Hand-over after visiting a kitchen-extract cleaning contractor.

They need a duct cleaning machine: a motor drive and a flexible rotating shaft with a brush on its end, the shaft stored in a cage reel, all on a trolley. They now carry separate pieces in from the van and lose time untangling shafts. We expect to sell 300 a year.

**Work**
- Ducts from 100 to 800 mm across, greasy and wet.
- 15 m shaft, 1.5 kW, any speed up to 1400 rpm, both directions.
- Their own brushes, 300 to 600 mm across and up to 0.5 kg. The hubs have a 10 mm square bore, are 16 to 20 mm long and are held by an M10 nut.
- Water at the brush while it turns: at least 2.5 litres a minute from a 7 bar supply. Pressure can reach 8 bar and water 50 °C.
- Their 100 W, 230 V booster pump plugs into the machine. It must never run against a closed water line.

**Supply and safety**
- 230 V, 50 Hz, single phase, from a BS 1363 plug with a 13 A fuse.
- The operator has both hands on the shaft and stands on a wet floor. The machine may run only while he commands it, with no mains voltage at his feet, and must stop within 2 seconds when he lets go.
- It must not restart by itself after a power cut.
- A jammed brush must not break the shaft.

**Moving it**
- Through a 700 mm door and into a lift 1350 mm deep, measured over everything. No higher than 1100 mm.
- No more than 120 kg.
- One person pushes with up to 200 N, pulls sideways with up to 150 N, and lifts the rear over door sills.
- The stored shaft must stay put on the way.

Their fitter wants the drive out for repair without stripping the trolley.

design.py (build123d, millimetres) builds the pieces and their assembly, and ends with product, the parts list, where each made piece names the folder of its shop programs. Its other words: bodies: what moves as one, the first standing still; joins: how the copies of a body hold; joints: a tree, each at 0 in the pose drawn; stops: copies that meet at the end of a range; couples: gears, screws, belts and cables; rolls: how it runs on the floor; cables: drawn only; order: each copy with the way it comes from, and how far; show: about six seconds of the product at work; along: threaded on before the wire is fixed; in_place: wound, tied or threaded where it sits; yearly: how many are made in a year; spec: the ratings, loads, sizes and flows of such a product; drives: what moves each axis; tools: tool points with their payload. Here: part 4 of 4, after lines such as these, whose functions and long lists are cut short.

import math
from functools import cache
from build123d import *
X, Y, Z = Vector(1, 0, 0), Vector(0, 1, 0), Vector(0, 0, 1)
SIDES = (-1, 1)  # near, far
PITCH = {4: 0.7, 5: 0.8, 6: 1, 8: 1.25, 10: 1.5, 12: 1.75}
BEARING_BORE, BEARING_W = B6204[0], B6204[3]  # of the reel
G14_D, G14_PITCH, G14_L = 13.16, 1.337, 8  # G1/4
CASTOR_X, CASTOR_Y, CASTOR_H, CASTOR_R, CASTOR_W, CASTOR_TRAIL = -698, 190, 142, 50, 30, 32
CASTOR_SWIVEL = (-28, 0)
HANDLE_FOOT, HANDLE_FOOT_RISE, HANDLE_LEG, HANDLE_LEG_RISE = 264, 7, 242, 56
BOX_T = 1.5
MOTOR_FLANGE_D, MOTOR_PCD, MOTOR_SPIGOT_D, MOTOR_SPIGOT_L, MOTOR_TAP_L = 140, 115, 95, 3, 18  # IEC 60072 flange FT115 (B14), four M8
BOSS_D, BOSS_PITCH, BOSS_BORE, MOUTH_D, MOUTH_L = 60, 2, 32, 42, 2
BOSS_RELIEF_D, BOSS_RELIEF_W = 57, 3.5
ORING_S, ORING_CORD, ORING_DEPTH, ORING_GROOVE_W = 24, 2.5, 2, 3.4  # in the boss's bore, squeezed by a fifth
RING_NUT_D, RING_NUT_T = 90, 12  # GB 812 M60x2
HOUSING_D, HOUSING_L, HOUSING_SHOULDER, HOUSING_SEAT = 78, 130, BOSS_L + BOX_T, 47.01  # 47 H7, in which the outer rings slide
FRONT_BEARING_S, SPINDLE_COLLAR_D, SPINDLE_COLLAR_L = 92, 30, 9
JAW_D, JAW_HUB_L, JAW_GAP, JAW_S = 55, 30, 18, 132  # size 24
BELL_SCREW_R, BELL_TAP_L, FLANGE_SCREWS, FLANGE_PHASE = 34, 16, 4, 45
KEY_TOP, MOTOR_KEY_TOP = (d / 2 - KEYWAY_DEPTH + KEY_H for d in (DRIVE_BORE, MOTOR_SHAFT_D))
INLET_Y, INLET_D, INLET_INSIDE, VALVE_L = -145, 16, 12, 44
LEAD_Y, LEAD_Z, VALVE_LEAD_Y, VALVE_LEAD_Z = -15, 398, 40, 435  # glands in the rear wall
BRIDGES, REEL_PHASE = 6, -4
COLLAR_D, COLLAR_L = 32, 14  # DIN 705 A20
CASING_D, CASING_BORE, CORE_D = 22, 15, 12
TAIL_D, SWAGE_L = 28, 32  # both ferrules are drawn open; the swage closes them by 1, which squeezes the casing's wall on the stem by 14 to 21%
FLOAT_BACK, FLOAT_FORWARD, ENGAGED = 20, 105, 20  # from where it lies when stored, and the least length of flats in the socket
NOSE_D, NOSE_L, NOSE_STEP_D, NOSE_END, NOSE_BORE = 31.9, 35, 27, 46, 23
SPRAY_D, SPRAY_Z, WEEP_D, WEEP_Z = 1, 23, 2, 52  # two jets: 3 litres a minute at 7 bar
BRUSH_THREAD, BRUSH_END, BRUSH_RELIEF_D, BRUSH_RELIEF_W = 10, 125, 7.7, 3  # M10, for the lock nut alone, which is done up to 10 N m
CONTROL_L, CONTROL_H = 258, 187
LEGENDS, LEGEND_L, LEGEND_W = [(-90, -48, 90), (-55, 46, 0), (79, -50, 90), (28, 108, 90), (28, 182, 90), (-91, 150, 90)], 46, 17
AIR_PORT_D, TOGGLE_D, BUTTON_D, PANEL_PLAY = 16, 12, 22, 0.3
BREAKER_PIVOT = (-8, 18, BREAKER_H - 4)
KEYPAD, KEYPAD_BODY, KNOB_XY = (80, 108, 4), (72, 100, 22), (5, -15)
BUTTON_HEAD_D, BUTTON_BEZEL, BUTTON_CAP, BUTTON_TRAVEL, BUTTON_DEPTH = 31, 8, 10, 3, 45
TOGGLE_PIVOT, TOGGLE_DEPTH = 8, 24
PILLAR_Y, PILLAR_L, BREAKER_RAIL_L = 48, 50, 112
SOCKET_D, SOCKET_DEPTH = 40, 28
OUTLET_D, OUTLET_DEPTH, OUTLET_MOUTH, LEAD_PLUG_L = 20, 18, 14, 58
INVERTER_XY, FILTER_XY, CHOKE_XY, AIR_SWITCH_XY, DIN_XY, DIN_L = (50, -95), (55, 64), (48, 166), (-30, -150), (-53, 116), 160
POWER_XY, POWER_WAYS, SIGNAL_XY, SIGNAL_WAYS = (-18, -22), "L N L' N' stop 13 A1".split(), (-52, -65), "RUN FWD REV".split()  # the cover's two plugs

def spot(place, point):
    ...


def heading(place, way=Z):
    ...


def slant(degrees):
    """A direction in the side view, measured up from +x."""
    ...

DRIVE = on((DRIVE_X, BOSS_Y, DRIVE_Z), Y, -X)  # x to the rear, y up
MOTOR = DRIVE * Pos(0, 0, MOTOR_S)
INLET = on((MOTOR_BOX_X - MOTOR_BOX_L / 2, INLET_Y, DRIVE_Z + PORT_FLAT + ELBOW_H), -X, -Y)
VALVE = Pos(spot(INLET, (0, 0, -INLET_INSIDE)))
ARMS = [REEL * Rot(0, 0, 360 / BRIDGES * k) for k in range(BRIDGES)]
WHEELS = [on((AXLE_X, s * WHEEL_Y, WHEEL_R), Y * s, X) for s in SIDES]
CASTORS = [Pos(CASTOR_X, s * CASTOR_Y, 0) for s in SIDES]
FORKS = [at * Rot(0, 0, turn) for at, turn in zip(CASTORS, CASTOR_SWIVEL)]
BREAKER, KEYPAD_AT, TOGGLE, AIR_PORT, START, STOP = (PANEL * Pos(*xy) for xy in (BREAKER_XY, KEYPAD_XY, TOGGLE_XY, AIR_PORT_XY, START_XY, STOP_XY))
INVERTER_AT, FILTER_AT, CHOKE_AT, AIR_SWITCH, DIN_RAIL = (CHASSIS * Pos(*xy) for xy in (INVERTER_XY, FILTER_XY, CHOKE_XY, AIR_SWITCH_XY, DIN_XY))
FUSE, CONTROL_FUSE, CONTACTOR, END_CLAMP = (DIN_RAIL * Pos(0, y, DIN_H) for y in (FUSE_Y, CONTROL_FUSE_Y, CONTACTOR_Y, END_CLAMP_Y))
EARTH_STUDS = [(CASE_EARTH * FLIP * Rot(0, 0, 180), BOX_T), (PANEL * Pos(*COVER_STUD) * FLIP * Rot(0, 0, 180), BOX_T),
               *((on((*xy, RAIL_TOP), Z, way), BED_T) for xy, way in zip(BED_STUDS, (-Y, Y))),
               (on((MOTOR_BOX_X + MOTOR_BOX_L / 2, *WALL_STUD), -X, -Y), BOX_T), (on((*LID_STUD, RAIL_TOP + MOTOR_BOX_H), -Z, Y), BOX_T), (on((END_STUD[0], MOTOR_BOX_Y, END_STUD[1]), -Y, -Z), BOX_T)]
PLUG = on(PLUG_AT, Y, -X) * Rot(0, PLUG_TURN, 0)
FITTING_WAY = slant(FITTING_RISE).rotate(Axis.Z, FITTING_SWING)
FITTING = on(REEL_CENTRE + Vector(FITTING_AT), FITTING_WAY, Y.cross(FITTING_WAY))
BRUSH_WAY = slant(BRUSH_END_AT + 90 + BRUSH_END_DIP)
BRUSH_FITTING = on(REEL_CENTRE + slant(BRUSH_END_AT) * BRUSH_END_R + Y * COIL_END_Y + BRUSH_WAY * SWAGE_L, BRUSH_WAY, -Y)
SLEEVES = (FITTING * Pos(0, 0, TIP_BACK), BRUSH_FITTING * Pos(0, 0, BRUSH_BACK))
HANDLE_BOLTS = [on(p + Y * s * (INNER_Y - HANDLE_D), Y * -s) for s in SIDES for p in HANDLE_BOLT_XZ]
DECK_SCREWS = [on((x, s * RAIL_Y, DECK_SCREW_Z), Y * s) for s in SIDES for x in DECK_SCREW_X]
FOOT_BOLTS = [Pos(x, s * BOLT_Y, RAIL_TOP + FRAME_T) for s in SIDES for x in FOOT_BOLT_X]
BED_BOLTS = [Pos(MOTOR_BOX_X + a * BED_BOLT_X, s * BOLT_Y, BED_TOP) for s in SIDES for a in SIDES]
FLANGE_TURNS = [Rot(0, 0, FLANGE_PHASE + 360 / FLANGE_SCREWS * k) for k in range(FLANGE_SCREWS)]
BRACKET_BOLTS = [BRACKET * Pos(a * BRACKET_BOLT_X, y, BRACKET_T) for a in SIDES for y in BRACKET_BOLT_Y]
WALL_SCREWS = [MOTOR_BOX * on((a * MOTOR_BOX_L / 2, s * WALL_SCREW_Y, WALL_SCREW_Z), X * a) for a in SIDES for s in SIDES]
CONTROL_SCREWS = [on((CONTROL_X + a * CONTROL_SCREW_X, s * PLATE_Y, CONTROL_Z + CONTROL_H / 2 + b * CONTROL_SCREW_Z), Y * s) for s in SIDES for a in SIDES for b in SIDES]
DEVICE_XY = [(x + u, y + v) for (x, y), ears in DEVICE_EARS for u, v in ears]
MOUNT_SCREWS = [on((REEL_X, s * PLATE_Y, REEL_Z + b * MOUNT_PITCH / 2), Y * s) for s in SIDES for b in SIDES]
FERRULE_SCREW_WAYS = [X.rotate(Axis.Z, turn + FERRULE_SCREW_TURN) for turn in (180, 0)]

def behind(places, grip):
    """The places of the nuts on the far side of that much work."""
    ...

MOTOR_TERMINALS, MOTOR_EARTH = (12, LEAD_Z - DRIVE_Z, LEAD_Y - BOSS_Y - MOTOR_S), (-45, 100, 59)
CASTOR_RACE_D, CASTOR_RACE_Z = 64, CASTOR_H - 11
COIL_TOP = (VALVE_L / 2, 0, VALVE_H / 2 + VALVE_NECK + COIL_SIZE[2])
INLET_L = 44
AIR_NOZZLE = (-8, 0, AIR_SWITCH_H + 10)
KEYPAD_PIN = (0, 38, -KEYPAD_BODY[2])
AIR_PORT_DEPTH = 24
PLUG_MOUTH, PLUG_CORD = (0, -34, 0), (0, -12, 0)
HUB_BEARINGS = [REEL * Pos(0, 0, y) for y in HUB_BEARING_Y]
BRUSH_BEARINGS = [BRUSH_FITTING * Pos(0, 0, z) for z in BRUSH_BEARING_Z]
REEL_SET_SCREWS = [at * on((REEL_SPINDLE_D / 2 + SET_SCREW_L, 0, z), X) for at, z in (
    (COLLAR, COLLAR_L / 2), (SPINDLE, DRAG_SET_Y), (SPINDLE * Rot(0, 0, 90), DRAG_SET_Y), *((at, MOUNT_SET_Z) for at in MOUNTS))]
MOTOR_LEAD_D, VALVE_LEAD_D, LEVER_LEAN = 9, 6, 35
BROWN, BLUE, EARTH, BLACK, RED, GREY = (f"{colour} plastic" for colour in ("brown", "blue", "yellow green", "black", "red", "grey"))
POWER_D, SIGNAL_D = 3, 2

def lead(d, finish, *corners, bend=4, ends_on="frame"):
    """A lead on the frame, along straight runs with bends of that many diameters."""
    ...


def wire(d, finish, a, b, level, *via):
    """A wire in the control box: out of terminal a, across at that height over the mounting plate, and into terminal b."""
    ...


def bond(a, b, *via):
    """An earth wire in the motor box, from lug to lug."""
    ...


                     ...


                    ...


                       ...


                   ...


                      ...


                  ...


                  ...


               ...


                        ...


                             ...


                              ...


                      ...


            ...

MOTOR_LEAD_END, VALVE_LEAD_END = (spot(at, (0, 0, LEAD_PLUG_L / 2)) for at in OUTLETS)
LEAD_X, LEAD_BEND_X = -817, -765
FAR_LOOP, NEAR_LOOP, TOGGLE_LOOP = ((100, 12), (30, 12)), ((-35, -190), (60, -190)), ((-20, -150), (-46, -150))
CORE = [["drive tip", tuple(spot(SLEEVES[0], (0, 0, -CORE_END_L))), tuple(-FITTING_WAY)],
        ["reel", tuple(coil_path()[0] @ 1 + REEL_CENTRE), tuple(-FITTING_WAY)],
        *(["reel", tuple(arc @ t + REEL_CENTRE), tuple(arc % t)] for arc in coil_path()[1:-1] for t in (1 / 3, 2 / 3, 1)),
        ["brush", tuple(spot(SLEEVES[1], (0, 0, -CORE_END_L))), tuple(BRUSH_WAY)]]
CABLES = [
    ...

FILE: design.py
    lead(MOTOR_LEAD_D, "black rubber", MOTOR_LEAD_END, (LEAD_BEND_X, LEAD_Y, MOTOR_LEAD_END.Z), (LEAD_X, LEAD_Y - 20, 560), (LEAD_X - 5, LEAD_Y, LEAD_Z), spot(MOTOR, MOTOR_TERMINALS), bend=3.5),
    wire(POWER_D, BROWN, contactor("L"), fuse(CONTROL_FUSE, "in"), 86),
    wire(SIGNAL_D, RED, fuse(CONTROL_FUSE, "out"), power("stop"), 84),
    wire(SIGNAL_D, RED, button(STOP, 1), power("stop", True), 98, *FAR_LOOP),
    wire(SIGNAL_D, RED, button(STOP, 2), button(START, 1), 118),
    *(w for k, name, level in ((1, "13", 102), (2, "A1", 106)) for w in (
        wire(SIGNAL_D, RED, button(START, k), power(name, True), level, *FAR_LOOP), wire(SIGNAL_D, RED, power(name), contactor(name), level + 4))),
    wire(SIGNAL_D, RED, contactor("14"), contactor("A1"), 88),
    wire(SIGNAL_D, BLUE, contactor("A2"), contactor("N"), 96),
    wire(POWER_D, BROWN, contactor("T1"), fuse(FUSE, "in"), 76),
    wire(SIGNAL_D, BLUE, contactor("T2"), block(2, 0), 82),
    wire(SIGNAL_D, BROWN, fuse(FUSE, "out"), fan("L"), 128, (-45, -30)),
    wire(SIGNAL_D, BLUE, block(2, 3), fan("N"), 132, (-40, -30)),
    wire(SIGNAL_D, BROWN, fuse(FUSE, "out"), inverter("TA"), 108),
    wire(SIGNAL_D, BROWN, inverter("TC"), block(3, 3), 104),
    wire(SIGNAL_D, BROWN, block(3, 1), socket("L"), 100),
    wire(SIGNAL_D, BLUE, block(2, 1), socket("N"), 104),
    wire(SIGNAL_D, EARTH, block(1, 1), socket("PE"), 96),
    wire(SIGNAL_D, BROWN, valve_socket("L"), block(3, 2), 68),
    wire(SIGNAL_D, BLUE, valve_socket("N"), block(2, 2), 72),
    wire(SIGNAL_D, EARTH, valve_socket("PE"), block(1, 0), 76),
    lead(VALVE_LEAD_D, "black rubber", VALVE_LEAD_END, (LEAD_BEND_X, VALVE_LEAD_Y, VALVE_LEAD_END.Z), (LEAD_X + 5, VALVE_LEAD_Y, 560), (LEAD_X + 5, VALVE_LEAD_Y, VALVE_LEAD_Z),
         *((spot(VALVE, COIL_TOP).X, y, VALVE_LEAD_Z) for y in (VALVE_LEAD_Y, INLET_Y)), spot(VALVE, COIL_TOP)),
    wire(SIGNAL_D, GREY, inverter("COM"), air_switch("C"), 100, (-8, -60)),
    wire(SIGNAL_D, GREY, air_switch("NO"), signal("RUN"), 60),
    wire(SIGNAL_D, GREY, signal("RUN", True), toggle("C"), 120, *TOGGLE_LOOP[::-1]),
    *(w for name, level in (("FWD", 123), ("REV", 126)) for w in (
        wire(SIGNAL_D, GREY, toggle(name), signal(name, True), level, *TOGGLE_LOOP), wire(SIGNAL_D, GREY, signal(name), inverter(name), level - 16))),
    wire(4, GREY, (spot(KEYPAD_AT, KEYPAD_PIN), -Z), inverter("KEYPAD"), 130, *NEAR_LOOP),
    wire(6, "clear", (spot(AIR_PORT, (0, 0, 8 - AIR_PORT_DEPTH)), -Z), (spot(AIR_SWITCH, AIR_NOZZLE), Z), 92),
    wire(POWER_D, EARTH, lug(0), block(0, 1), 58, (-98, 62)),
    wire(POWER_D, EARTH, lug(1), block(0, 3), 136, (-20, -205), (-15, 0)),
    lead(POWER_D, EARTH, lug(2)[0], lug(2)[0] + lug(2)[1] * 16, spot(MOTOR, Vector(MOTOR_EARTH) - Z * 160), spot(MOTOR, Vector(MOTOR_EARTH) - X * 30 - Z * 40), spot(MOTOR, Vector(MOTOR_EARTH) - X * 30),
         spot(MOTOR, MOTOR_EARTH)),
    bond(3, 4, (-480, -100, 260), (-480, 40, 260)),
    bond(4, 5, (-495, -100, 350), (-495, -100, 420), (-495, 110, 420)),
    bond(3, 6, (-486, -100, 290), (-495, 190, 290)),
    {"d": CORE_D, "finish": "steel", "through": CORE},
]


# ================================================================ product
def copies(name, *numbers):
    return [f"{name}-{k}" for k in numbers]


def every(name, count):
    return copies(name, *range(1, count + 1))


def listed(names):
    return [names] if isinstance(names, str) else names


def made(names, material, finish, **more):
    return {name: {"folder": name.lower().replace(" ", "_"), "material": material, "finish": finish, **more} for name in listed(names)}


def bought(name, what, finish=None, material=None, grams=None, **more):
    return {name: {"bought": what, **{k: v for k, v in (("finish", finish), ("material", material), ("grams", grams)) if v}, **more}}


def thread(male, d, pitch, start, end):
    point = lambda p: [0, 0, p] if isinstance(p, (int, float)) else list(p)
    return {"male": male, "d": d, "pitch": pitch, "from": point(start), "to": point(end)}


def panel_nut(name, d, pitch, high):
    return bought(name, f"panel lock nut M{d}x{pitch}", "black plastic", "PA6", threads=[thread(False, d, pitch, 0, high)])


def put(names, way, travel):
    return {"put": listed(names), "from": list(way), "travel": travel}


def put_by(names, *moves):
    return {"put": listed(names), "path": [list(move) for move in moves]}


def along_axes(names, places, travel):
    """Each copy comes in along the z axis of its place; those that come the same way go in together."""
    ways = {}
    for name, at in zip(names, places):
        ways.setdefault(tuple(round(v, 4) + 0.0 for v in heading(at)), []).append(name)
    return [put(group, way, travel) for way, group in ways.items()]


def earthing(k):
    """A stud is pressed in from outside; lug and nut go on from inside."""
    way = heading(EARTH_STUDS[k - 1][0])
    return [put(f"Earth stud-{k}", -way, 20), put(f"Earth lug-{k}", way, 15), put(f"Earth nut-{k}", way, 15)]


def hinge(name, body, place, way=Z, **more):
    return {"name": name, "type": "hinge", "on": body, "moves": name, "at": list(place.position), "axis": list(heading(place, way)), **more}


S235, DC01, ALUMINIUM, STAINLESS, FREE_STEEL = "mild steel S235", "steel DC01", "aluminium 6061-T6", "stainless steel 303", "free-cutting steel 11SMnPb30"
BLUE_PAINT, BLACK_PAINT, ZINC = "#0f2f96 paint", "black paint", "zinc steel"
MOTOR_NAME = "induction motor IEC 90L B14, 4-pole, 230 V three-phase 1.5 kW 1400 rpm, fan cooled"
SHAFT_NAME = "flexible shaft 22 mm x 15 m for water flushing at 10 bar, rubber casing braided with steel wire and lined with polyamide, wound stainless core, 40 N m"
JAW_NAME, WHEEL_NAME, CASTOR_NAME = "jaw coupling size 24, 35 N m, bores 25 and 24", "solid rubber wheel 160 x 44 for two 6201 bearings", "swivel plate castor 100 mm with brake, 90 kg"
BREAKER_NAME, KEYPAD_NAME = "leakage circuit breaker (RCBO) 2-pole 230 V C16 30 mA type F", "inverter keypad with display and speed potentiometer, in a gasketed frame, IP54"
START_NAME = "push button switch 22 mm green NO, spring return, 230 V 6 A, IP65"
STOP_NAME = "emergency stop switch 22 mm NC, red 40 mm mushroom head, latching, pull to release, 230 V 6 A, IP65"
TOGGLE_NAME, FILTER_NAME = "toggle switch on-off-on with detents 12 mm 250 V 15 A", "EMC mains filter 250 V 16 A"
CHOKE_NAME = "line choke 230 V 16 A 2 mH"
POWER_NAME, SIGNAL_NAME = (f"keyed latching strip connector {len(ways)}-way, 250 V 16 A, header and plug" for ways in (POWER_WAYS, SIGNAL_WAYS))
MOTOR_OUT_NAME, VALVE_OUT_NAME = (f"keyed round connector {ways}, 250 V 16 A IP67, panel socket and plug" for ways in ("3+PE screened", "2+PE"))
NEAR_RAIL_NUTS, FAR_RAIL_NUTS = ([f"Rail nut-{k}" for k, at in enumerate(FOOT_BOLTS + BED_BOLTS, 1) if at.position.Y * s > 0] for s in SIDES)
RAIL_DEVICES = [*every("Earth terminal", 2), *every("Terminal block", 2), "Fuse holder-1", "Control fuse holder-1", "Contactor-1", "End clamp-1"]
G14_MALE = [thread(True, G14_D, G14_PITCH, 0, -G14_L)]
NEAR_FAR = ((1, "near"), (2, "far"))

product = {
    "name": "Flexible-shaft duct cleaning machine",
    "yearly": 300,
    "pieces": {
        **made(["Deck", "Near rail", "Far rail", "Near side plate", "Far side plate"], S235, BLUE_PAINT),
        **made(["Motor plate", "Connector bracket", "Ring", "Bridge", "Hub disc"], S235, BLACK_PAINT),
        **made(["Motor box near end", "Motor box far end", "Motor box rear wall", "Motor box front wall", "Motor box lid"], DC01, BLACK_PAINT),
        **made(["Control box", "Control box end", "Control cover"], DC01, BLACK_PAINT),
        **made(["Axle", "Wheel spacer", "Wheel sleeve", "Hub spacer"], FREE_STEEL, ZINC),
        **made(["Output spindle", "Brush spindle", "Drive tip"], "stainless steel 420", "stainless steel"),
        **made(["Casing ferrule", "Brush ferrule"], "stainless steel 304", "stainless steel"),
        **made(["Brush spacer", "Grit cap"], STAINLESS, "stainless steel"),
        **made("Reel spindle", FREE_STEEL, "blackened steel"),  # black zinc
        **made("Handle", "stainless steel 304", "chrome"),  # mirror polished, not plated
        **made("Rating plate", "aluminium 5052-H32", "aluminium"),
        **made("Mounting plate", "galvanised steel DX51D", ZINC),
        **made("Connector housing", ALUMINIUM, "aluminium", threads=[thread(True, BOSS_D, BOSS_PITCH, 0, HOUSING_SHOULDER - BOSS_RELIEF_W)]),
        **made("Drive ferrule", ALUMINIUM, "aluminium"),
        **made("Union nut", ALUMINIUM, "aluminium"),
        **made(["Nut bush", "Tip bush"], "acetal (POM)", "white plastic"),
        **made(["Bell housing", "Spindle flange", "Handle insert"], ALUMINIUM, "aluminium"),
        **made(["Reel hub", "Drag collar"], ALUMINIUM, BLACK_PAINT),
        **made("Spoke", "aluminium 6063-T6", BLACK_PAINT),
        **made(["Drive socket", "Casing stem"], "phosphor bronze", "bronze"),
        **made("Slinger", "rubber NBR", "black rubber"),
        **made("Breaker gasket", "foam", "black foam"),
        **made("Drag felt", "felt", "dark grey felt"),

        **bought("Motor stator", MOTOR_NAME, "#4d6a8a paint", "aluminium", 10500,
                 threads=[thread(False, 8, PITCH[8], *(spot(turn, (MOTOR_PCD / 2, 0, z)) for z in (0, MOTOR_TAP_L))) for turn in FLANGE_TURNS]),
        **bought("Motor rotor", MOTOR_NAME, "steel", "steel", 4500),
        **bought("Spindle jaw hub", JAW_NAME, "aluminium", "aluminium", 175, threads=[thread(False, 5, PITCH[5], (0, JAW_D / 2, -JAW_HUB_L / 2), (0, KEY_TOP, -JAW_HUB_L / 2))]),
        **bought("Motor jaw hub", JAW_NAME, "aluminium", "aluminium", 180, threads=[thread(False, 5, PITCH[5], (0, JAW_D / 2, -JAW_HUB_L / 2), (0, MOTOR_KEY_TOP, -JAW_HUB_L / 2))]),
        **bought("Jaw spider", JAW_NAME, "orange plastic", "TPU", 20),
        **bought("Spindle key", "parallel key DIN 6885 A 8x7x22", "steel", "steel"),
        **bought("Lip seal", "rotary shaft seal 20x35x7, PTFE lip, 10 bar", "dark grey plastic", "PTFE", 9),
        **bought("Brush seal", "rotary shaft seal 16x24x7, PTFE lip, 10 bar", "dark grey plastic", "PTFE", 4),
        **bought("Seal circlip", "circlip DIN 472 35, stainless", "stainless steel", "stainless spring steel 301", flexible=True),
        **bought("Bearing circlip", "circlip DIN 472 47", "blackened steel", "spring steel", flexible=True),
        **bought("Nut circlip", "circlip DIN 471 42, stainless", "stainless steel", "stainless spring steel 301", flexible=True),
        **bought("Brush seal circlip", "spiral circlip 24 without lugs, for the groove of DIN 472, stainless", "stainless steel", "stainless spring steel 301", flexible=True),
        **bought("Brush bearing circlip", "circlip DIN 472 28, stainless", "stainless steel", "stainless spring steel 301", flexible=True),
        **bought("Ring nut", "slotted round nut GB 812 M60x2", ZINC, "steel", threads=[thread(False, BOSS_D, BOSS_PITCH, 0, RING_NUT_T)]),
        **bought("Set collar", "set collar DIN 705 A20", "blackened steel", "steel", threads=[thread(False, 6, PITCH[6], (COLLAR_D / 2, 0, COLLAR_L / 2), (BEARING_BORE / 2, 0, COLLAR_L / 2))]),
        **{f"{use} bearing {ring} ring": {"bought": f"BEARING {size}"} for use, size in (("Spindle", 6005), ("Reel", 6204), ("Wheel", 6201)) for ring in ("inner", "outer")},
        **{f"Brush bearing {ring} ring": {"bought": "BEARING 6001", "material": "stainless steel 420"} for ring in ("inner", "outer")},
        **bought("Nose O-ring", "ORING 32x2.5", material="rubber NBR"),
        **bought("Stem O-ring", "ORING 17x2", material="rubber NBR"),
        **bought("Inner O-ring", "ORING 28x2.5", material="rubber NBR"),
        **bought("Shaft casing", SHAFT_NAME, "black rubber", "rubber NBR", 14400),  # with the weight of the core
        **bought("Core end", SHAFT_NAME, "stainless steel", "stainless steel 304", 30),
        **bought("Fan duct", "self-adhesive closed-cell EPDM foam strip 20 x 20, laid in a ring", "black foam", "foam"),
        **bought("Kink guard", "rubber bend-guard sleeve for 22 mm hose", "black rubber", "rubber NBR"),
        **bought("Tyre", WHEEL_NAME, "black rubber", "rubber", 560),
        **bought("Wheel centre", WHEEL_NAME, "black plastic", "PA6-GF30", 150),
        **bought("Castor plate", CASTOR_NAME, ZINC, "steel", 260),
        **bought("Castor fork", CASTOR_NAME, ZINC, "steel", 300),
        **bought("Castor wheel", CASTOR_NAME, "black plastic", "PA6", 170),
        **bought("Water valve", "solenoid water valve G1/4, normally closed, 230 V 8 W, 10 bar", "brass", "brass", 320,
                 threads=[thread(False, G14_D, G14_PITCH, X * x, X * (x + s * (G14_L + 1))) for x, s in ((0, 1), (VALVE_L, -1))]),
        **bought("Push-in fitting", "push-in fitting G1/4 for 8 mm tube, with sealing ring", "nickel", "brass", threads=G14_MALE),
        **bought("Push-in elbow", "push-in swivel elbow G1/4 for 8 mm tube, with sealing ring", "nickel", "brass", threads=G14_MALE),
        **bought("Water inlet", "bulkhead hose plug with strainer, G1/4 with sealant", "brass", "brass",
                 threads=[thread(True, INLET_D, 1.5, 0, -INLET_INSIDE), thread(True, G14_D, G14_PITCH, -INLET_INSIDE, -INLET_INSIDE - G14_L)]),
        **bought("Outlet tube", "polyamide water tube 8 x 6, 19 bar cold and 11 bar at 60 C, bent", "blue plastic", "PA12", flexible=True),

        **bought("Inverter", "frequency inverter 230 V single-phase in, three-phase out, 1.5 kW 7 A, with over-torque trip, run relay and fan", "dark grey plastic", "PC-ABS V0", 1100),
        **bought("Mains filter", FILTER_NAME, "nickel", "steel", 300),
        **bought("Filter terminals", FILTER_NAME, "black plastic", "PA6 V0", 10),
        **bought("Line choke", CHOKE_NAME, "steel", "steel", 1200),
        **bought("Choke terminals", CHOKE_NAME, "black plastic", "PA6 V0", 10),
        **bought("Contactor", "contactor 18 A with one NO auxiliary contact, coil 230 V, for DIN rail", "light grey plastic", "PA6 V0", 330),
        **bought("Fuse holder", "DIN rail fuse holder with 10 x 38 fuse gG 2 A", "white plastic", "PA6 V0", 60),
        **bought("Control fuse holder", "DIN rail fuse holder with 10 x 38 fuse gG 1 A", "white plastic", "PA6 V0", 60),
        **bought("End clamp", "DIN rail end clamp, snap-on, 10 wide", GREY, "PA6 V0", 10),
        **bought("Earth terminal", "DIN rail earth terminal block, 4-way, 2.5 mm2", EARTH, "PA6 V0", 25),
        **bought("Terminal block", "DIN rail terminal block, 4-way, 2.5 mm2", GREY, "PA6 V0", 20),
        **bought("Terminal rail", f"DIN rail EN 60715 35 x 7.5, {DIN_L} long", ZINC, "steel"),
        **bought("Breaker rail", f"DIN rail EN 60715 35 x 7.5, {BREAKER_RAIL_L} long", ZINC, "steel"),
        **bought("Air switch", "air pressure switch for a pneumatic pedal, momentary, normally open, 250 V 3 A", "black plastic", "PA6 V0", 40),
        **bought("Breaker", BREAKER_NAME, "white plastic", "PA6 V0", 340),
        **bought("Breaker lever", BREAKER_NAME, "#2a62b8 plastic", "PA6 V0", 6),
        **bought("Keypad", KEYPAD_NAME, "dark grey plastic", "PC-ABS V0", 110),
        **bought("Speed knob", KEYPAD_NAME, "black plastic", "ABS", 3),
        **bought("Start switch", START_NAME, "black plastic", "PA6 V0", 30, threads=[thread(True, BUTTON_D, 1, 0, -14)]),
        **bought("Start button", START_NAME, "#0f8a55 plastic", "PC", 6),
        **bought("Stop switch", STOP_NAME, "black plastic", "PA6 V0", 30, threads=[thread(True, BUTTON_D, 1, 0, -14)]),
        **bought("Stop button", STOP_NAME, "#b01428 plastic", "PC", 15),
        **bought("Stop ring", "self-adhesive yellow ring label 60 x 32 for an emergency stop", "#f0c000 plastic", "PET"),
        **bought("Direction switch", TOGGLE_NAME, "black plastic", "bakelite", 25, threads=[thread(True, TOGGLE_D, 0.75, -BOX_T, TOGGLE_PIVOT + 1)]),
        **bought("Direction lever", TOGGLE_NAME, "black plastic", "PA6", 4),
        **bought("Pedal port", "push-in bulkhead union for 6 mm air tube", "black plastic", "acetal (POM)", threads=[thread(True, AIR_PORT_D, 1.5, 0, -12)]),
        **bought("Pump socket", "panel mains socket with lid 230 V 10 A IP54", "black plastic", "PA6 V0", 45, threads=[thread(True, SOCKET_D, 1.5, 0, -12)]),
        **bought("Filter fan", "filter fan 230 V 19 W, 55 m3/h, IP54, snap-in", "black plastic", "PC-ABS V0", 700),
        **bought("Exit filter", "exit filter with louvres and mat, IP54, snap-in", "black plastic", "PC-ABS V0", 160),
        **bought("Power header", POWER_NAME, GREY, "PA6 V0", 35), **bought("Power plug", POWER_NAME, GREY, "PA6 V0", 25),
        **bought("Signal header", SIGNAL_NAME, GREY, "PA6 V0", 18), **bought("Signal plug", SIGNAL_NAME, GREY, "PA6 V0", 12),
        **bought("Motor socket", MOTOR_OUT_NAME, "black plastic", "PA6 V0", 20, threads=[thread(True, OUTLET_D, 1.5, 0, -10)]), **bought("Motor plug", MOTOR_OUT_NAME, "black plastic", "PA6 V0", 35),
        **bought("Valve socket", VALVE_OUT_NAME, "black plastic", "PA6 V0", 18, threads=[thread(True, OUTLET_D, 1.5, 0, -10)]), **bought("Valve plug", VALVE_OUT_NAME, "black plastic", "PA6 V0", 30),
        **bought("Mains plug", "mains plug BS 1363 with 13 A fuse, moulded on its cord", "black plastic", "PVC", 60),
        **bought("Legend label", "self-adhesive label 46 x 17", "white plastic", "PET"),
        **bought("Earth lug", "crimp ring terminal M5", "tin", "copper"),
        **bought("Large gland", "GLAND M16", "black plastic"),
        **bought("Small gland", "GLAND M12", "black plastic"),
        **panel_nut("Button nut", BUTTON_D, 1, 6),
        **panel_nut("Toggle nut", TOGGLE_D, 0.75, 7),
        **panel_nut("Socket nut", SOCKET_D, 1.5, 6),
        **panel_nut("Connector nut", OUTLET_D, 1.5, 5),
        **panel_nut("Large bulkhead nut", 16, 1.5, 5),
        **panel_nut("Small bulkhead nut", 12, 1.5, 5),
        **bought("Pillar", f"hexagon spacer M4 x {PILLAR_L}, tapped at both ends", "nickel", "brass", threads=[thread(False, 4, PITCH[4], 0, 14), thread(False, 4, PITCH[4], PILLAR_L, PILLAR_L - 14)]),

        **{name: {"bought": size} for name, size in {
            "Deck nut": "CLINCH M6", "Rail bolt": "ISO4017 M6x12", "Rail nut": "CLINCH M6", "Handle bolt": "ISO4017 M8x40", "Handle nut": "ISO7040 M8",
            "Axle nut": "ISO7040 M12", "Castor bolt": "ISO4017 M8x16", "Castor nut": "ISO7040 M8", "Motor bolt": "ISO4762 M8x30", "Bell screw": "ISO4762 M5x20",
            "Bracket bolt": "ISO4017 M6x12", "Bracket nut": "CLINCH M6", "Jaw set screw": "ISO4026 M5x10",
            "Cover nut": "CLINCH M4", "Flange bolt": "ISO4017 M6x12", "Spindle set screw": "ISO4026 M6x8",
            "Ring screw nut": "CLINCH M6", "Control box nut": "CLINCH M5", "Standoff": "STANDOFF M4x10", "Plate screw": "ISO7380 M4x8",
            "Device screw": "ISO7380 M4x8", "Pillar screw": "ISO7380 M4x8", "Earth nut": "ISO7040 M5", "Device nut": "CLINCH M4"}.items()},
        **{name: {"bought": size, "finish": ZINC} for name, size in {
            "Deck screw": "ISO7380 M6x10", "Near ring screw": "ISO7380 M6x12", "Far ring screw": "ISO7380 M6x20", "Bridge screw": "ISO7380 M6x16", "Control box screw": "ISO7380 M5x8"}.items()},
        **{name: {"bought": size, "finish": "blackened steel"} for name, size in {
            "Wall screw": "ISO7380 M4x6", "Cover screw": "ISO7380 M4x6", "Hub screw": "ISO4762 M6x35"}.items()},
        **bought("Ferrule set screw", "ISO4026 M6x8", "blackened steel", "stainless steel 304"),
        **bought("Brush lock nut", "ISO7040 M10", "stainless steel", "stainless steel 304"),
        **bought("Pillar stud", "STUD M4x10", BLACK_PAINT),
        **bought("Earth stud", "STUD M5x12", BLACK_PAINT),  # only the head is coated: thread and lug seat are masked
    },
    "bodies": {
        "frame": ["Deck-1"],
        "output": ["Motor rotor-1", "Motor jaw hub-1", "Jaw spider-1", "Spindle jaw hub-1", *every("Jaw set screw", 2), "Spindle key-1", "Output spindle-1", *every("Spindle bearing inner ring", 2),
                   "Drive socket-1", "Slinger-1"],
        "reel": ["Reel hub-1", "Hub disc-1", *every("Reel bearing outer ring", 2), "Bearing circlip-2", *every("Ring", 2), *every("Ring screw nut", BRIDGES),
                 *(c for name in ("Hub screw", "Spoke", "Bridge", "Bridge screw", "Near ring screw", "Far ring screw") for c in every(name, BRIDGES)),
                 "Shaft casing-1", *every("Casing stem", 2), *every("Stem O-ring", 2), "Casing ferrule-1", "Tip bush-1", "Drive ferrule-1", "Nut circlip-1", "Inner O-ring-1", "Kink guard-1", *every("Ferrule set screw", 2),
                 "Brush ferrule-1", "Brush seal-1", "Brush seal circlip-1", *every("Brush bearing outer ring", 2), "Brush bearing circlip-1"],
        "drive tip": ["Drive tip-1", "Core end-1"],
        "brush": ["Brush spindle-1", "Core end-2", *every("Brush bearing inner ring", 2), "Brush spacer-1", "Grit cap-1", "Brush lock nut-1"],
        "union nut": ["Union nut-1", "Nut bush-1"],
        "plug": ["Mains plug-1"],
        **{f"{side} wheel": [f"Tyre-{k}", f"Wheel centre-{k}", *copies("Wheel bearing outer ring", 2 * k - 1, 2 * k)] for k, side in NEAR_FAR},
        **{f"{side} castor": [f"Castor fork-{k}"] for k, side in NEAR_FAR},
        **{f"{side} castor wheel": [f"Castor wheel-{k}"] for k, side in NEAR_FAR},
        "breaker": ["Breaker lever-1"], "direction": ["Direction lever-1"], "speed": ["Speed knob-1"], "start": ["Start button-1"], "stop": ["Stop button-1"],
    },
    # Every screw without a lock nut in the drive, the reel, the fittings and the rails, and the ring nut, is set with threadlocker; the joins leave it out
    "joins": [
        *([f"Deck nut-{k}", "Deck-1", "press"] for k in range(1, 7)),
        *([nut, f"{side} rail-1", "press"] for side, nuts in (("Near", NEAR_RAIL_NUTS), ("Far", FAR_RAIL_NUTS)) for nut in nuts),
        *([nut, "Motor plate-1", "press"] for nut in every("Bracket nut", len(BRACKET_BOLTS))),

        *([f"Ring screw nut-{k}", f"Bridge-{k}", "press"] for k in range(1, BRIDGES + 1)),
        *([f"Cover nut-{k + 1}", sheet, "press"] for k, sheet in enumerate(["Motor box rear wall-1"] * 2 + ["Motor box front wall-1"] * 2
                                                                        + ["Motor box near end-1"] * 3 + ["Motor box far end-1"] * 3 + every("Control box end", 2))),
        *([f"Control box nut-{k + 1}", f"Control box end-{k // 4 + 1}", "press"] for k in range(8)),
        *([post, "Control box-1", "press"] for post in every("Standoff", 4)),
        *([stud, "Control cover-1", "press"] for stud in every("Pillar stud", 2)),
        *([stud, sheet, "press"] for stud, sheet in zip(every("Earth stud", len(EARTH_STUDS)), (
            "Control box-1", "Control cover-1", "Motor plate-1", "Motor plate-1", "Motor box front wall-1", "Motor box lid-1", "Motor box far end-1"))),
        *([nut, "Mounting plate-1", "press"] for nut in every("Device nut", len(DEVICE_XY))),
        *(["Motor box near end-1", f"Motor box {wall} wall-1", "weld"] for wall in ("rear", "front")),  # spot welds
        *([end, "Control box-1", "weld"] for end in every("Control box end", 2)),  # spot welds
        ["Rating plate-1", "Near side plate-1", "glue"], ["Drag felt-1", "Drag collar-1", "glue"], ["Fan duct-1", "Motor box far end-1", "glue"], ["Breaker gasket-1", "Control cover-1", "glue"], ["Stop ring-1", "Control cover-1", "glue"],
        *([label, "Control cover-1", "glue"] for label in every("Legend label", len(LEGENDS))),
        ["Lip seal-1", "Connector housing-1", "press"], ["Brush seal-1", "Brush ferrule-1", "press"], ["Drive socket-1", "Output spindle-1", "press"], ["Slinger-1", "Output spindle-1", "press"],
        *([f"Spindle bearing inner ring-{k}", "Output spindle-1", "press"] for k in (1, 2)),
        *([ring, "Brush spindle-1", "press"] for ring in (*every("Brush bearing inner ring", 2), "Grit cap-1")),
        *([f"Reel bearing outer ring-{k}", "Reel hub-1", "press"] for k in (1, 2)),
        *([f"Wheel bearing outer ring-{k}", f"Wheel centre-{(k + 1) // 2}", "press"] for k in (1, 2, 3, 4)),
        *(["Shaft casing-1", bridge, "rests"] for bridge in every("Bridge", BRIDGES)),  # the coil springs out against them
        ["Casing ferrule-1", "Shaft casing-1", "crimp"], ["Brush ferrule-1", "Shaft casing-1", "crimp"], *(["Shaft casing-1", stem, "crimp"] for stem in every("Casing stem", 2)),
        ["Kink guard-1", "Casing ferrule-1", "press"],  # it is stretched over the ferrule
        ["Drive tip-1", "Core end-1", "crimp"], ["Brush spindle-1", "Core end-2", "crimp"],
        # The toothed collet of each push-in fitting grips its tube, and lets go when its ring is pressed
        ["Outlet tube-1", "Push-in fitting-1", "press"], ["Outlet tube-1", "Push-in elbow-1", "press"],
        *([device, "Terminal rail-1", "snap"] for device in RAIL_DEVICES),
        ["Breaker-1", "Breaker rail-1", "snap"], ["Keypad-1", "Control cover-1", "snap"], ["Filter fan-1", "Control box-1", "snap"], ["Exit filter-1", "Control box-1", "snap"],
        ["Power plug-1", "Power header-1", "snap"], ["Signal plug-1", "Signal header-1", "snap"],
    ],
    "joints": [
        hinge("output", "frame", DRIVE * Pos(0, 0, FRONT_BEARING_S)),
        hinge("reel", "frame", HUB_BEARINGS[0], holds_by=["Drag felt-1", "Reel hub-1"]),
        {**hinge("drive tip", "reel", SLEEVES[0], range=[-FLOAT_BACK, FLOAT_FORWARD], holds_by="load"), "type": "turn-slide"},  # the core's length places it; its forward stop is in the output spindle
        hinge("brush", "reel", BRUSH_BEARINGS[0]),
        hinge("union nut", "reel", FITTING),  # it swivels here; at work it screws on the boss by four turns
        hinge("plug", "frame", PLUG * Pos(PLUG_CORD), Y, slack=True),  # it hangs on its cord and swings every way
        *(hinge(f"{side} wheel", "frame", Pos(WHEELS[k - 1].position), Y) for k, side in NEAR_FAR),
        *(hinge(f"{side} castor", "frame", CASTORS[k - 1] * Pos(0, 0, CASTOR_RACE_Z)) for k, side in NEAR_FAR),
        *(hinge(f"{side} castor wheel", f"{side} castor", FORKS[k - 1] * Pos(-CASTOR_TRAIL, 0, CASTOR_R), Y) for k, side in NEAR_FAR),
        hinge("breaker", "frame", BREAKER * Pos(BREAKER_PIVOT), Y, range=[0, 2 * LEVER_LEAN], holds_by=["Breaker lever-1", "Breaker-1"]),
        hinge("direction", "frame", TOGGLE * Pos(0, 0, TOGGLE_PIVOT), X, range=[-25, 25], holds_by=["Direction lever-1", "Direction switch-1"]),
        hinge("speed", "frame", KEYPAD_AT * Pos(*KNOB_XY, KEYPAD[2]), -Z, range=[0, 270], holds_by=["Speed knob-1", "Keypad-1"]),
        # A spring holds the start button out; the stop button latches when pressed, until it is pulled out
        *({**hinge(name, "frame", at, -Z, range=[0, BUTTON_TRAVEL], holds_by=[f"{name.title()} button-1", f"{name.title()} switch-1"]), "type": "slide"}
          for name, at in (("start", START), ("stop", STOP))),
    ],
    "stops": [{"joint": "drive tip.slide", "at": -FLOAT_BACK, "between": ["Drive tip-1", "Casing stem-1"]}],
    "couples": [{"follows": "brush", "drive": "drive tip.turn", "ratio": -1, "cable": True}],  # the core is turned, not pulled
    "rolls": {"along": [1, 0, 0], "wheels": [[f"{side} {wheel}", f"{tyre}-{k}"] for wheel, tyre in (("wheel", "Tyre"), ("castor wheel", "Castor wheel")) for k, side in NEAR_FAR]},
    "drives": [{"joint": "output", "by": ["Motor stator-1", "Motor rotor-1"], "rated": 10.2, "peak": 15.3, "speed": 8400, "brake": False}],
    "tools": [{"on": "Brush spindle-1", "at": list(spot(BRUSH_FITTING, (0, 0, BRUSH_END))), "payload_kg": 0.5}],
    "cables": CABLES,
    "order": [
        {"put": ["Deck-1"]},
        *along_axes(every("Deck nut", 6), behind(DECK_SCREWS, 0), 10),
        put(every("Castor plate", 2) + every("Castor fork", 2) + every("Castor wheel", 2), -Z, 40), put(every("Castor bolt", 8), Z, 25),
        put_by(copies("Castor nut", 1, 5, 6), Z * -35, X * -150), put_by("Castor nut-2", Z * -12, Y * 60, Z * -150), put_by(copies("Castor nut", 3, 4, 7, 8), Z * -12, X * 50, Z * -150),
        {"group": "near rail", "steps": [{"put": ["Near rail-1"]}, put(NEAR_RAIL_NUTS, -Z, 10)]}, put("@near rail", -Y, 50),
        put("Axle-1", Y, 70),
        {"group": "far rail", "steps": [{"put": ["Far rail-1"]}, put(FAR_RAIL_NUTS, -Z, 10)]}, put("@far rail", Y, 100),
        *along_axes(every("Deck screw", 6), DECK_SCREWS, 20),
        *(step for (k, side), way in zip(NEAR_FAR, (-Y, Y)) for step in (
            {"group": f"{side} wheel", "steps": [
                {"put": [f"Wheel centre-{k}", f"Tyre-{k}"]}, put([f"Wheel bearing {ring} ring-{2 * k - 1}" for ring in ("inner", "outer")], -way, 20),
                put(f"Wheel sleeve-{k}", way, 35), put([f"Wheel bearing {ring} ring-{2 * k}" for ring in ("inner", "outer")], way, 25)]},
            put(f"Wheel spacer-{k}", way, 65), put(f"@{side} wheel", way, 65), put(f"Wheel spacer-{k + 2}", way, 30), put(f"Axle nut-{k}", way, 25))),

        {"group": "bed", "steps": [
            {"put": ["Motor plate-1"]}, put(copies("Earth stud", 3, 4), -Z, 20), put(every("Bracket nut", len(BRACKET_BOLTS)), -Z, 10), put(copies("Earth lug", 3, 4), Z, 15), put(copies("Earth nut", 3, 4), Z, 15)]},
        put("@bed", Z, 40), put(every("Rail bolt", len(FOOT_BOLTS + BED_BOLTS))[len(FOOT_BOLTS):], Z, 25),
        {"group": "motor box", "steps": [
            {"put": ["Motor box near end-1"]}, put(copies("Cover nut", 5, 6, 7), -Z, 10),
            *(step for wall, numbers in (("rear", (1, 2)), ("front", (3, 4))) for step in (
                {"group": f"{wall} wall", "steps": [{"put": [f"Motor box {wall} wall-1"]}, put(copies("Cover nut", *numbers), -Y, 10)]}, put(f"@{wall} wall", Y, 40))),
            *earthing(5)]},
        put("@motor box", -Y, 540), *along_axes(every("Wall screw", 4), WALL_SCREWS, 15),
        put(["Large gland-2", "Small gland-1", "Water inlet-1"], -X, 25), put([*copies("Large bulkhead nut", 2, 4), "Small bulkhead nut-1"], X, 25),
        {"group": "valve", "steps": [{"put": ["Water valve-1"]}, put("Push-in fitting-1", X, 15)]}, put("@valve", X, 15),
        put("Near side plate-1", -Y, 50), put("Far side plate-1", Y, 50), put(every("Rail bolt", len(FOOT_BOLTS)), Z, 25), put("Rating plate-1", -Y, 10),

        # The drive is built on the bench and goes in through the far end; for service it comes out the same way.
        {"group": "drive", "steps": [
            {"put": ["Connector housing-1"]}, put("Nose O-ring-1", -Y, 30), put("Lip seal-1", Y, 60), put("Seal circlip-1", Y, 55),
            {"group": "spindle", "steps": [
                {"put": ["Output spindle-1"]}, put("Drive socket-1", -Y, 30), put(["Spindle bearing inner ring-1", "Spindle bearing outer ring-1"], -Y, 110), put("Slinger-1", -Y, 95),
                put(["Spindle bearing inner ring-2", "Spindle bearing outer ring-2"], Y, 70)]},
            put("@spindle", Y, 135), put("Bearing circlip-1", Y, 45),
            put("Spindle key-1", Z, 10), put("Spindle jaw hub-1", Y, 35), put("Jaw set screw-1", Z, 20), put("Jaw spider-1", Y, 25),
            put("Bell housing-1", Y, 65), put(every("Bell screw", FLANGE_SCREWS), Y, 125),
            {"group": "motor", "steps": [{"put": ["Motor stator-1", "Motor rotor-1"]}, put("Motor jaw hub-1", -Y, 35), put("Jaw set screw-2", Z, 20)]},
            put("@motor", Y, 75), put("Connector bracket-1", -Y, 350), put(every("Motor bolt", FLANGE_SCREWS), -Y, 35), put("Push-in elbow-1", Z, 15)]},
        put_by("@drive", Y * 60, Z * 8, Y * 480), put("Ring nut-1", -Y, 60), put(every("Bracket bolt", len(BRACKET_BOLTS)), Z, 25),
        {"put": ["Outlet tube-1"], "in_place": "threaded"},  # it is bent by hand and pushed into both fittings
        {"group": "far end", "steps": [{"put": ["Motor box far end-1"]}, put(copies("Cover nut", 8, 9, 10), -Z, 10), put("Fan duct-1", -Y, 30), *earthing(7)]},
        put("@far end", Y, 40), put(copies("Cover screw", 1, 2, 3, 4), Y, 15),
        {"group": "lid", "steps": [{"put": ["Motor box lid-1"]}, *earthing(6)]}, put("@lid", Z, 30), put(copies("Cover screw", *range(5, 11)), Z, 15),

        {"group": "reel", "steps": [
            {"put": ["Reel hub-1"]}, put(["Reel bearing inner ring-1", "Reel bearing outer ring-1"], Y, 70), put("Hub spacer-1", Y, 55),
            put(["Reel bearing inner ring-2", "Reel bearing outer ring-2"], Y, 25), put("Bearing circlip-2", Y, 10),
            put(every("Spoke", BRIDGES), -Y, 45), put("Hub disc-1", -Y, 25), put(every("Hub screw", BRIDGES), -Y, 40),
            # The shaft is made up straight: a stem in each end, and both ferrules swaged empty, on a mandrel, with the guard slid back.
            # The core goes in until its tip stands on the thrust face; its other end, 80 out of its place and clear of the ferrule, is cut to a gauge and takes the brush spindle.
            # The seal goes up the cone onto its track there, in view, and is pressed home before the bearings are drawn on.
            {"group": "shaft", "steps": [
                {"put": ["Shaft casing-1", *every("Core end", 2)]}, put("Kink guard-1", FITTING_WAY, 100),
                *(step for k, way in ((1, FITTING_WAY), (2, BRUSH_WAY)) for step in (
                    {"group": f"stem {k}", "steps": [{"put": [f"Casing stem-{k}"]}, put(f"Stem O-ring-{k}", way, 10)]}, put(f"@stem {k}", way, 90))),
                put("Casing ferrule-1", FITTING_WAY, 90), put("Brush ferrule-1", BRUSH_WAY, 70),
                put("Tip bush-1", FITTING_WAY, 150), put("Drive tip-1", FITTING_WAY, 130), put("Brush spindle-1", BRUSH_WAY, 80),
                put("Brush seal-1", BRUSH_WAY, 90), put("Brush seal circlip-1", BRUSH_WAY, 80),
                put(["Brush bearing inner ring-1", "Brush bearing outer ring-1"], BRUSH_WAY, 75), put("Brush spacer-1", BRUSH_WAY, 65),
                put(["Brush bearing inner ring-2", "Brush bearing outer ring-2"], BRUSH_WAY, 55), put("Brush bearing circlip-1", BRUSH_WAY, 45),
                put("Grit cap-1", BRUSH_WAY, 45), put("Brush lock nut-1", BRUSH_WAY, 25),
                {"group": "drive fitting", "steps": [
                    {"put": ["Drive ferrule-1"]}, put("Inner O-ring-1", -FITTING_WAY, 30),
                    put("Nut bush-1", -FITTING_WAY, 45), put("Union nut-1", -FITTING_WAY, 65), put("Nut circlip-1", -FITTING_WAY, 40)]},
                put("@drive fitting", FITTING_WAY, 95),
                *(put(f"Ferrule set screw-{k + 1}", heading(FITTING, way), 15) for k, way in enumerate(FERRULE_SCREW_WAYS))]},
            put("@shaft", -Y, 300),
            *(step for k, arm in enumerate(ARMS, 1) for step in (
                {"group": f"bridge {k}", "steps": [{"put": [f"Bridge-{k}"]}, put(f"Ring screw nut-{k}", Y, 10)]}, put(f"@bridge {k}", heading(arm, X), 110))),
            put(every("Bridge screw", BRIDGES), Y, 20), put("Ring-2", Y, 25), put(every("Far ring screw", BRIDGES), Y, 25), put("Ring-1", -Y, 20), put(every("Near ring screw", BRIDGES), -Y, 20),
            put("Reel spindle-1", -Y, 120), put("Set collar-1", -Y, 380), {"group": "drag", "steps": [{"put": ["Drag collar-1"]}, put("Drag felt-1", -Y, 15)]}, put("@drag", Y, 55),
            put("Spindle flange-1", -Y, 25), put("Spindle flange-2", Y, 25), *along_axes(every("Spindle set screw", 5), REEL_SET_SCREWS, 15)]},
        put("@reel", X, 480), *along_axes(every("Flange bolt", 4), MOUNT_SCREWS, 20),

        {"group": "control box", "steps": [
            {"put": ["Control box-1"]}, put(every("Standoff", 4), -Z, 15), put("Earth stud-1", -X, 20),
            *(step for (k, side), way in zip(NEAR_FAR, (-Y, Y)) for step in (
                {"group": f"{side} control end", "steps": [{"put": [f"Control box end-{k}"]}, put(copies("Control box nut", *range(4 * k - 3, 4 * k + 1)), -way, 10), put(f"Cover nut-{10 + k}", -Z, 10)]},
                put(f"@{side} control end", way, 30))),
            put("Large gland-1", -X, 15), put(["Motor socket-1", "Motor plug-1"], -X, 25), put(["Valve socket-1", "Valve plug-1"], -X, 25),
            put(["Large bulkhead nut-1", *every("Connector nut", 2)], X, CONTROL_L + 10), put("Earth lug-1", X, 12), put("Earth nut-1", X, 12),
            {"group": "switchgear", "steps": [
                {"put": ["Mounting plate-1"]}, put(every("Device nut", len(DEVICE_XY)), -Z, 10),
                put(["Mains filter-1", *every("Filter terminals", 2)], Z, 20), put(["Line choke-1", "Choke terminals-1"], Z, 20), put(["Inverter-1", "Air switch-1", "Terminal rail-1"], Z, 20),
                put(["Power header-1", "Signal header-1"], Z, 20), put(every("Device screw", len(DEVICE_XY)), Z, 15),
                *(put(device, Z, 20) for device in RAIL_DEVICES), put(["Power plug-1", "Signal plug-1"], Z, 20)]},
            put_by("@switchgear", X * 6, Z * 190), put(every("Plate screw", 4), Z, 15),
            put("Pump socket-1", -X, 35), put_by("Socket nut-1", X * 30, Z * 90), put(["Filter fan-1", "Exit filter-1"], -X, 65),
            {"group": "panel", "steps": [
                {"put": ["Control cover-1"]}, put([*every("Pillar stud", 2), "Earth stud-2"], Z, 20), put(every("Pillar", 2), -Z, 15), put("Breaker gasket-1", -Z, 55),
                {"group": "breaker", "steps": [{"put": ["Breaker-1", "Breaker lever-1"]}, put("Breaker rail-1", -Z, 20)]}, put("@breaker", -Z, 60), put(every("Pillar screw", 2), -Z, 15),
                put(["Keypad-1", "Speed knob-1"], Z, 30), put(["Start switch-1", "Start button-1"], Z, 50), put("Stop ring-1", Z, 10), put(["Stop switch-1", "Stop button-1"], Z, 50), put("Pedal port-1", Z, 30),
                put([*every("Button nut", 2), "Large bulkhead nut-3"], -Z, 50), put(["Direction switch-1", "Direction lever-1"], -Z, 35), put("Toggle nut-1", Z, 35),
                put("Earth lug-2", -Z, 15), put("Earth nut-2", -Z, 15), put(every("Legend label", len(LEGENDS)), Z, 10)]},
            put("@panel", Z, 200), put(copies("Cover screw", 11, 12), Z, 15)]},
        put("@control box", Z, 200), *along_axes(every("Control box screw", 8), CONTROL_SCREWS, 15),
        {"group": "handle", "steps": [{"put": ["Handle-1"]}, put(every("Handle insert", 2), slant(-HANDLE_FOOT_RISE), 115)]},
        put("@handle", -X, 200), *along_axes(every("Handle bolt", 4), HANDLE_BOLTS, 45), *along_axes(every("Handle nut", 4), behind(HANDLE_BOLTS, 0), 20),
        put("Mains plug-1", Z, 60),
    ],
    "show": [
        {"move": {"near castor": -CASTOR_SWIVEL[0]}, "seconds": 0.3},
        {"move": {"roll": 300}, "seconds": 1},
        {"move": {"reel": 360}, "seconds": 1.6},
        {"move": {"start": BUTTON_TRAVEL, "direction": 25, "speed": 200}, "seconds": 0.5},
        {"move": {"start": 0, "output": 1080, "drive tip.turn": 1080}, "seconds": 1.3, "steady": True},
        {"move": {"direction": -25}, "seconds": 0.3},
        {"move": {"output": 0, "drive tip.turn": 0}, "seconds": 1.3, "steady": True},
    ],
    "spec": {
        "size": [1215, 606, 981],
        "grams": 104000, "volts": 230, "watts": 1500,
        "mates": [["Brush spindle-1", "M10"], ["Connector housing-1", "M60x2"]],
        "flows": [{"of": "water", "bar": 8, "in": list(spot(INLET, (0, 0, INLET_L - 2))), "out": list(spot(DRIVE, (0, 13, ORING_S + 6))), "bore": 4},
                  {"of": "water", "bar": 8, "in": list(spot(FITTING, (0, 8, NOSE_END - 3))), "out": list(spot(BRUSH_FITTING, (TAIL_D / 2 - 1, 0, SPRAY_Z))), "bore": SPRAY_D}],
        "loads": [{"joint": "output", "newton_metres": 15.3}, *({"on": "Handle-1", "newtons": n, "way": list(way)} for n, way in ((200, X), (150, Y), (455, Z))),
                  *({"in": copy, "bar": 8} for copy in ("Connector housing-1", "Drive ferrule-1", "Brush ferrule-1"))],
    },
}
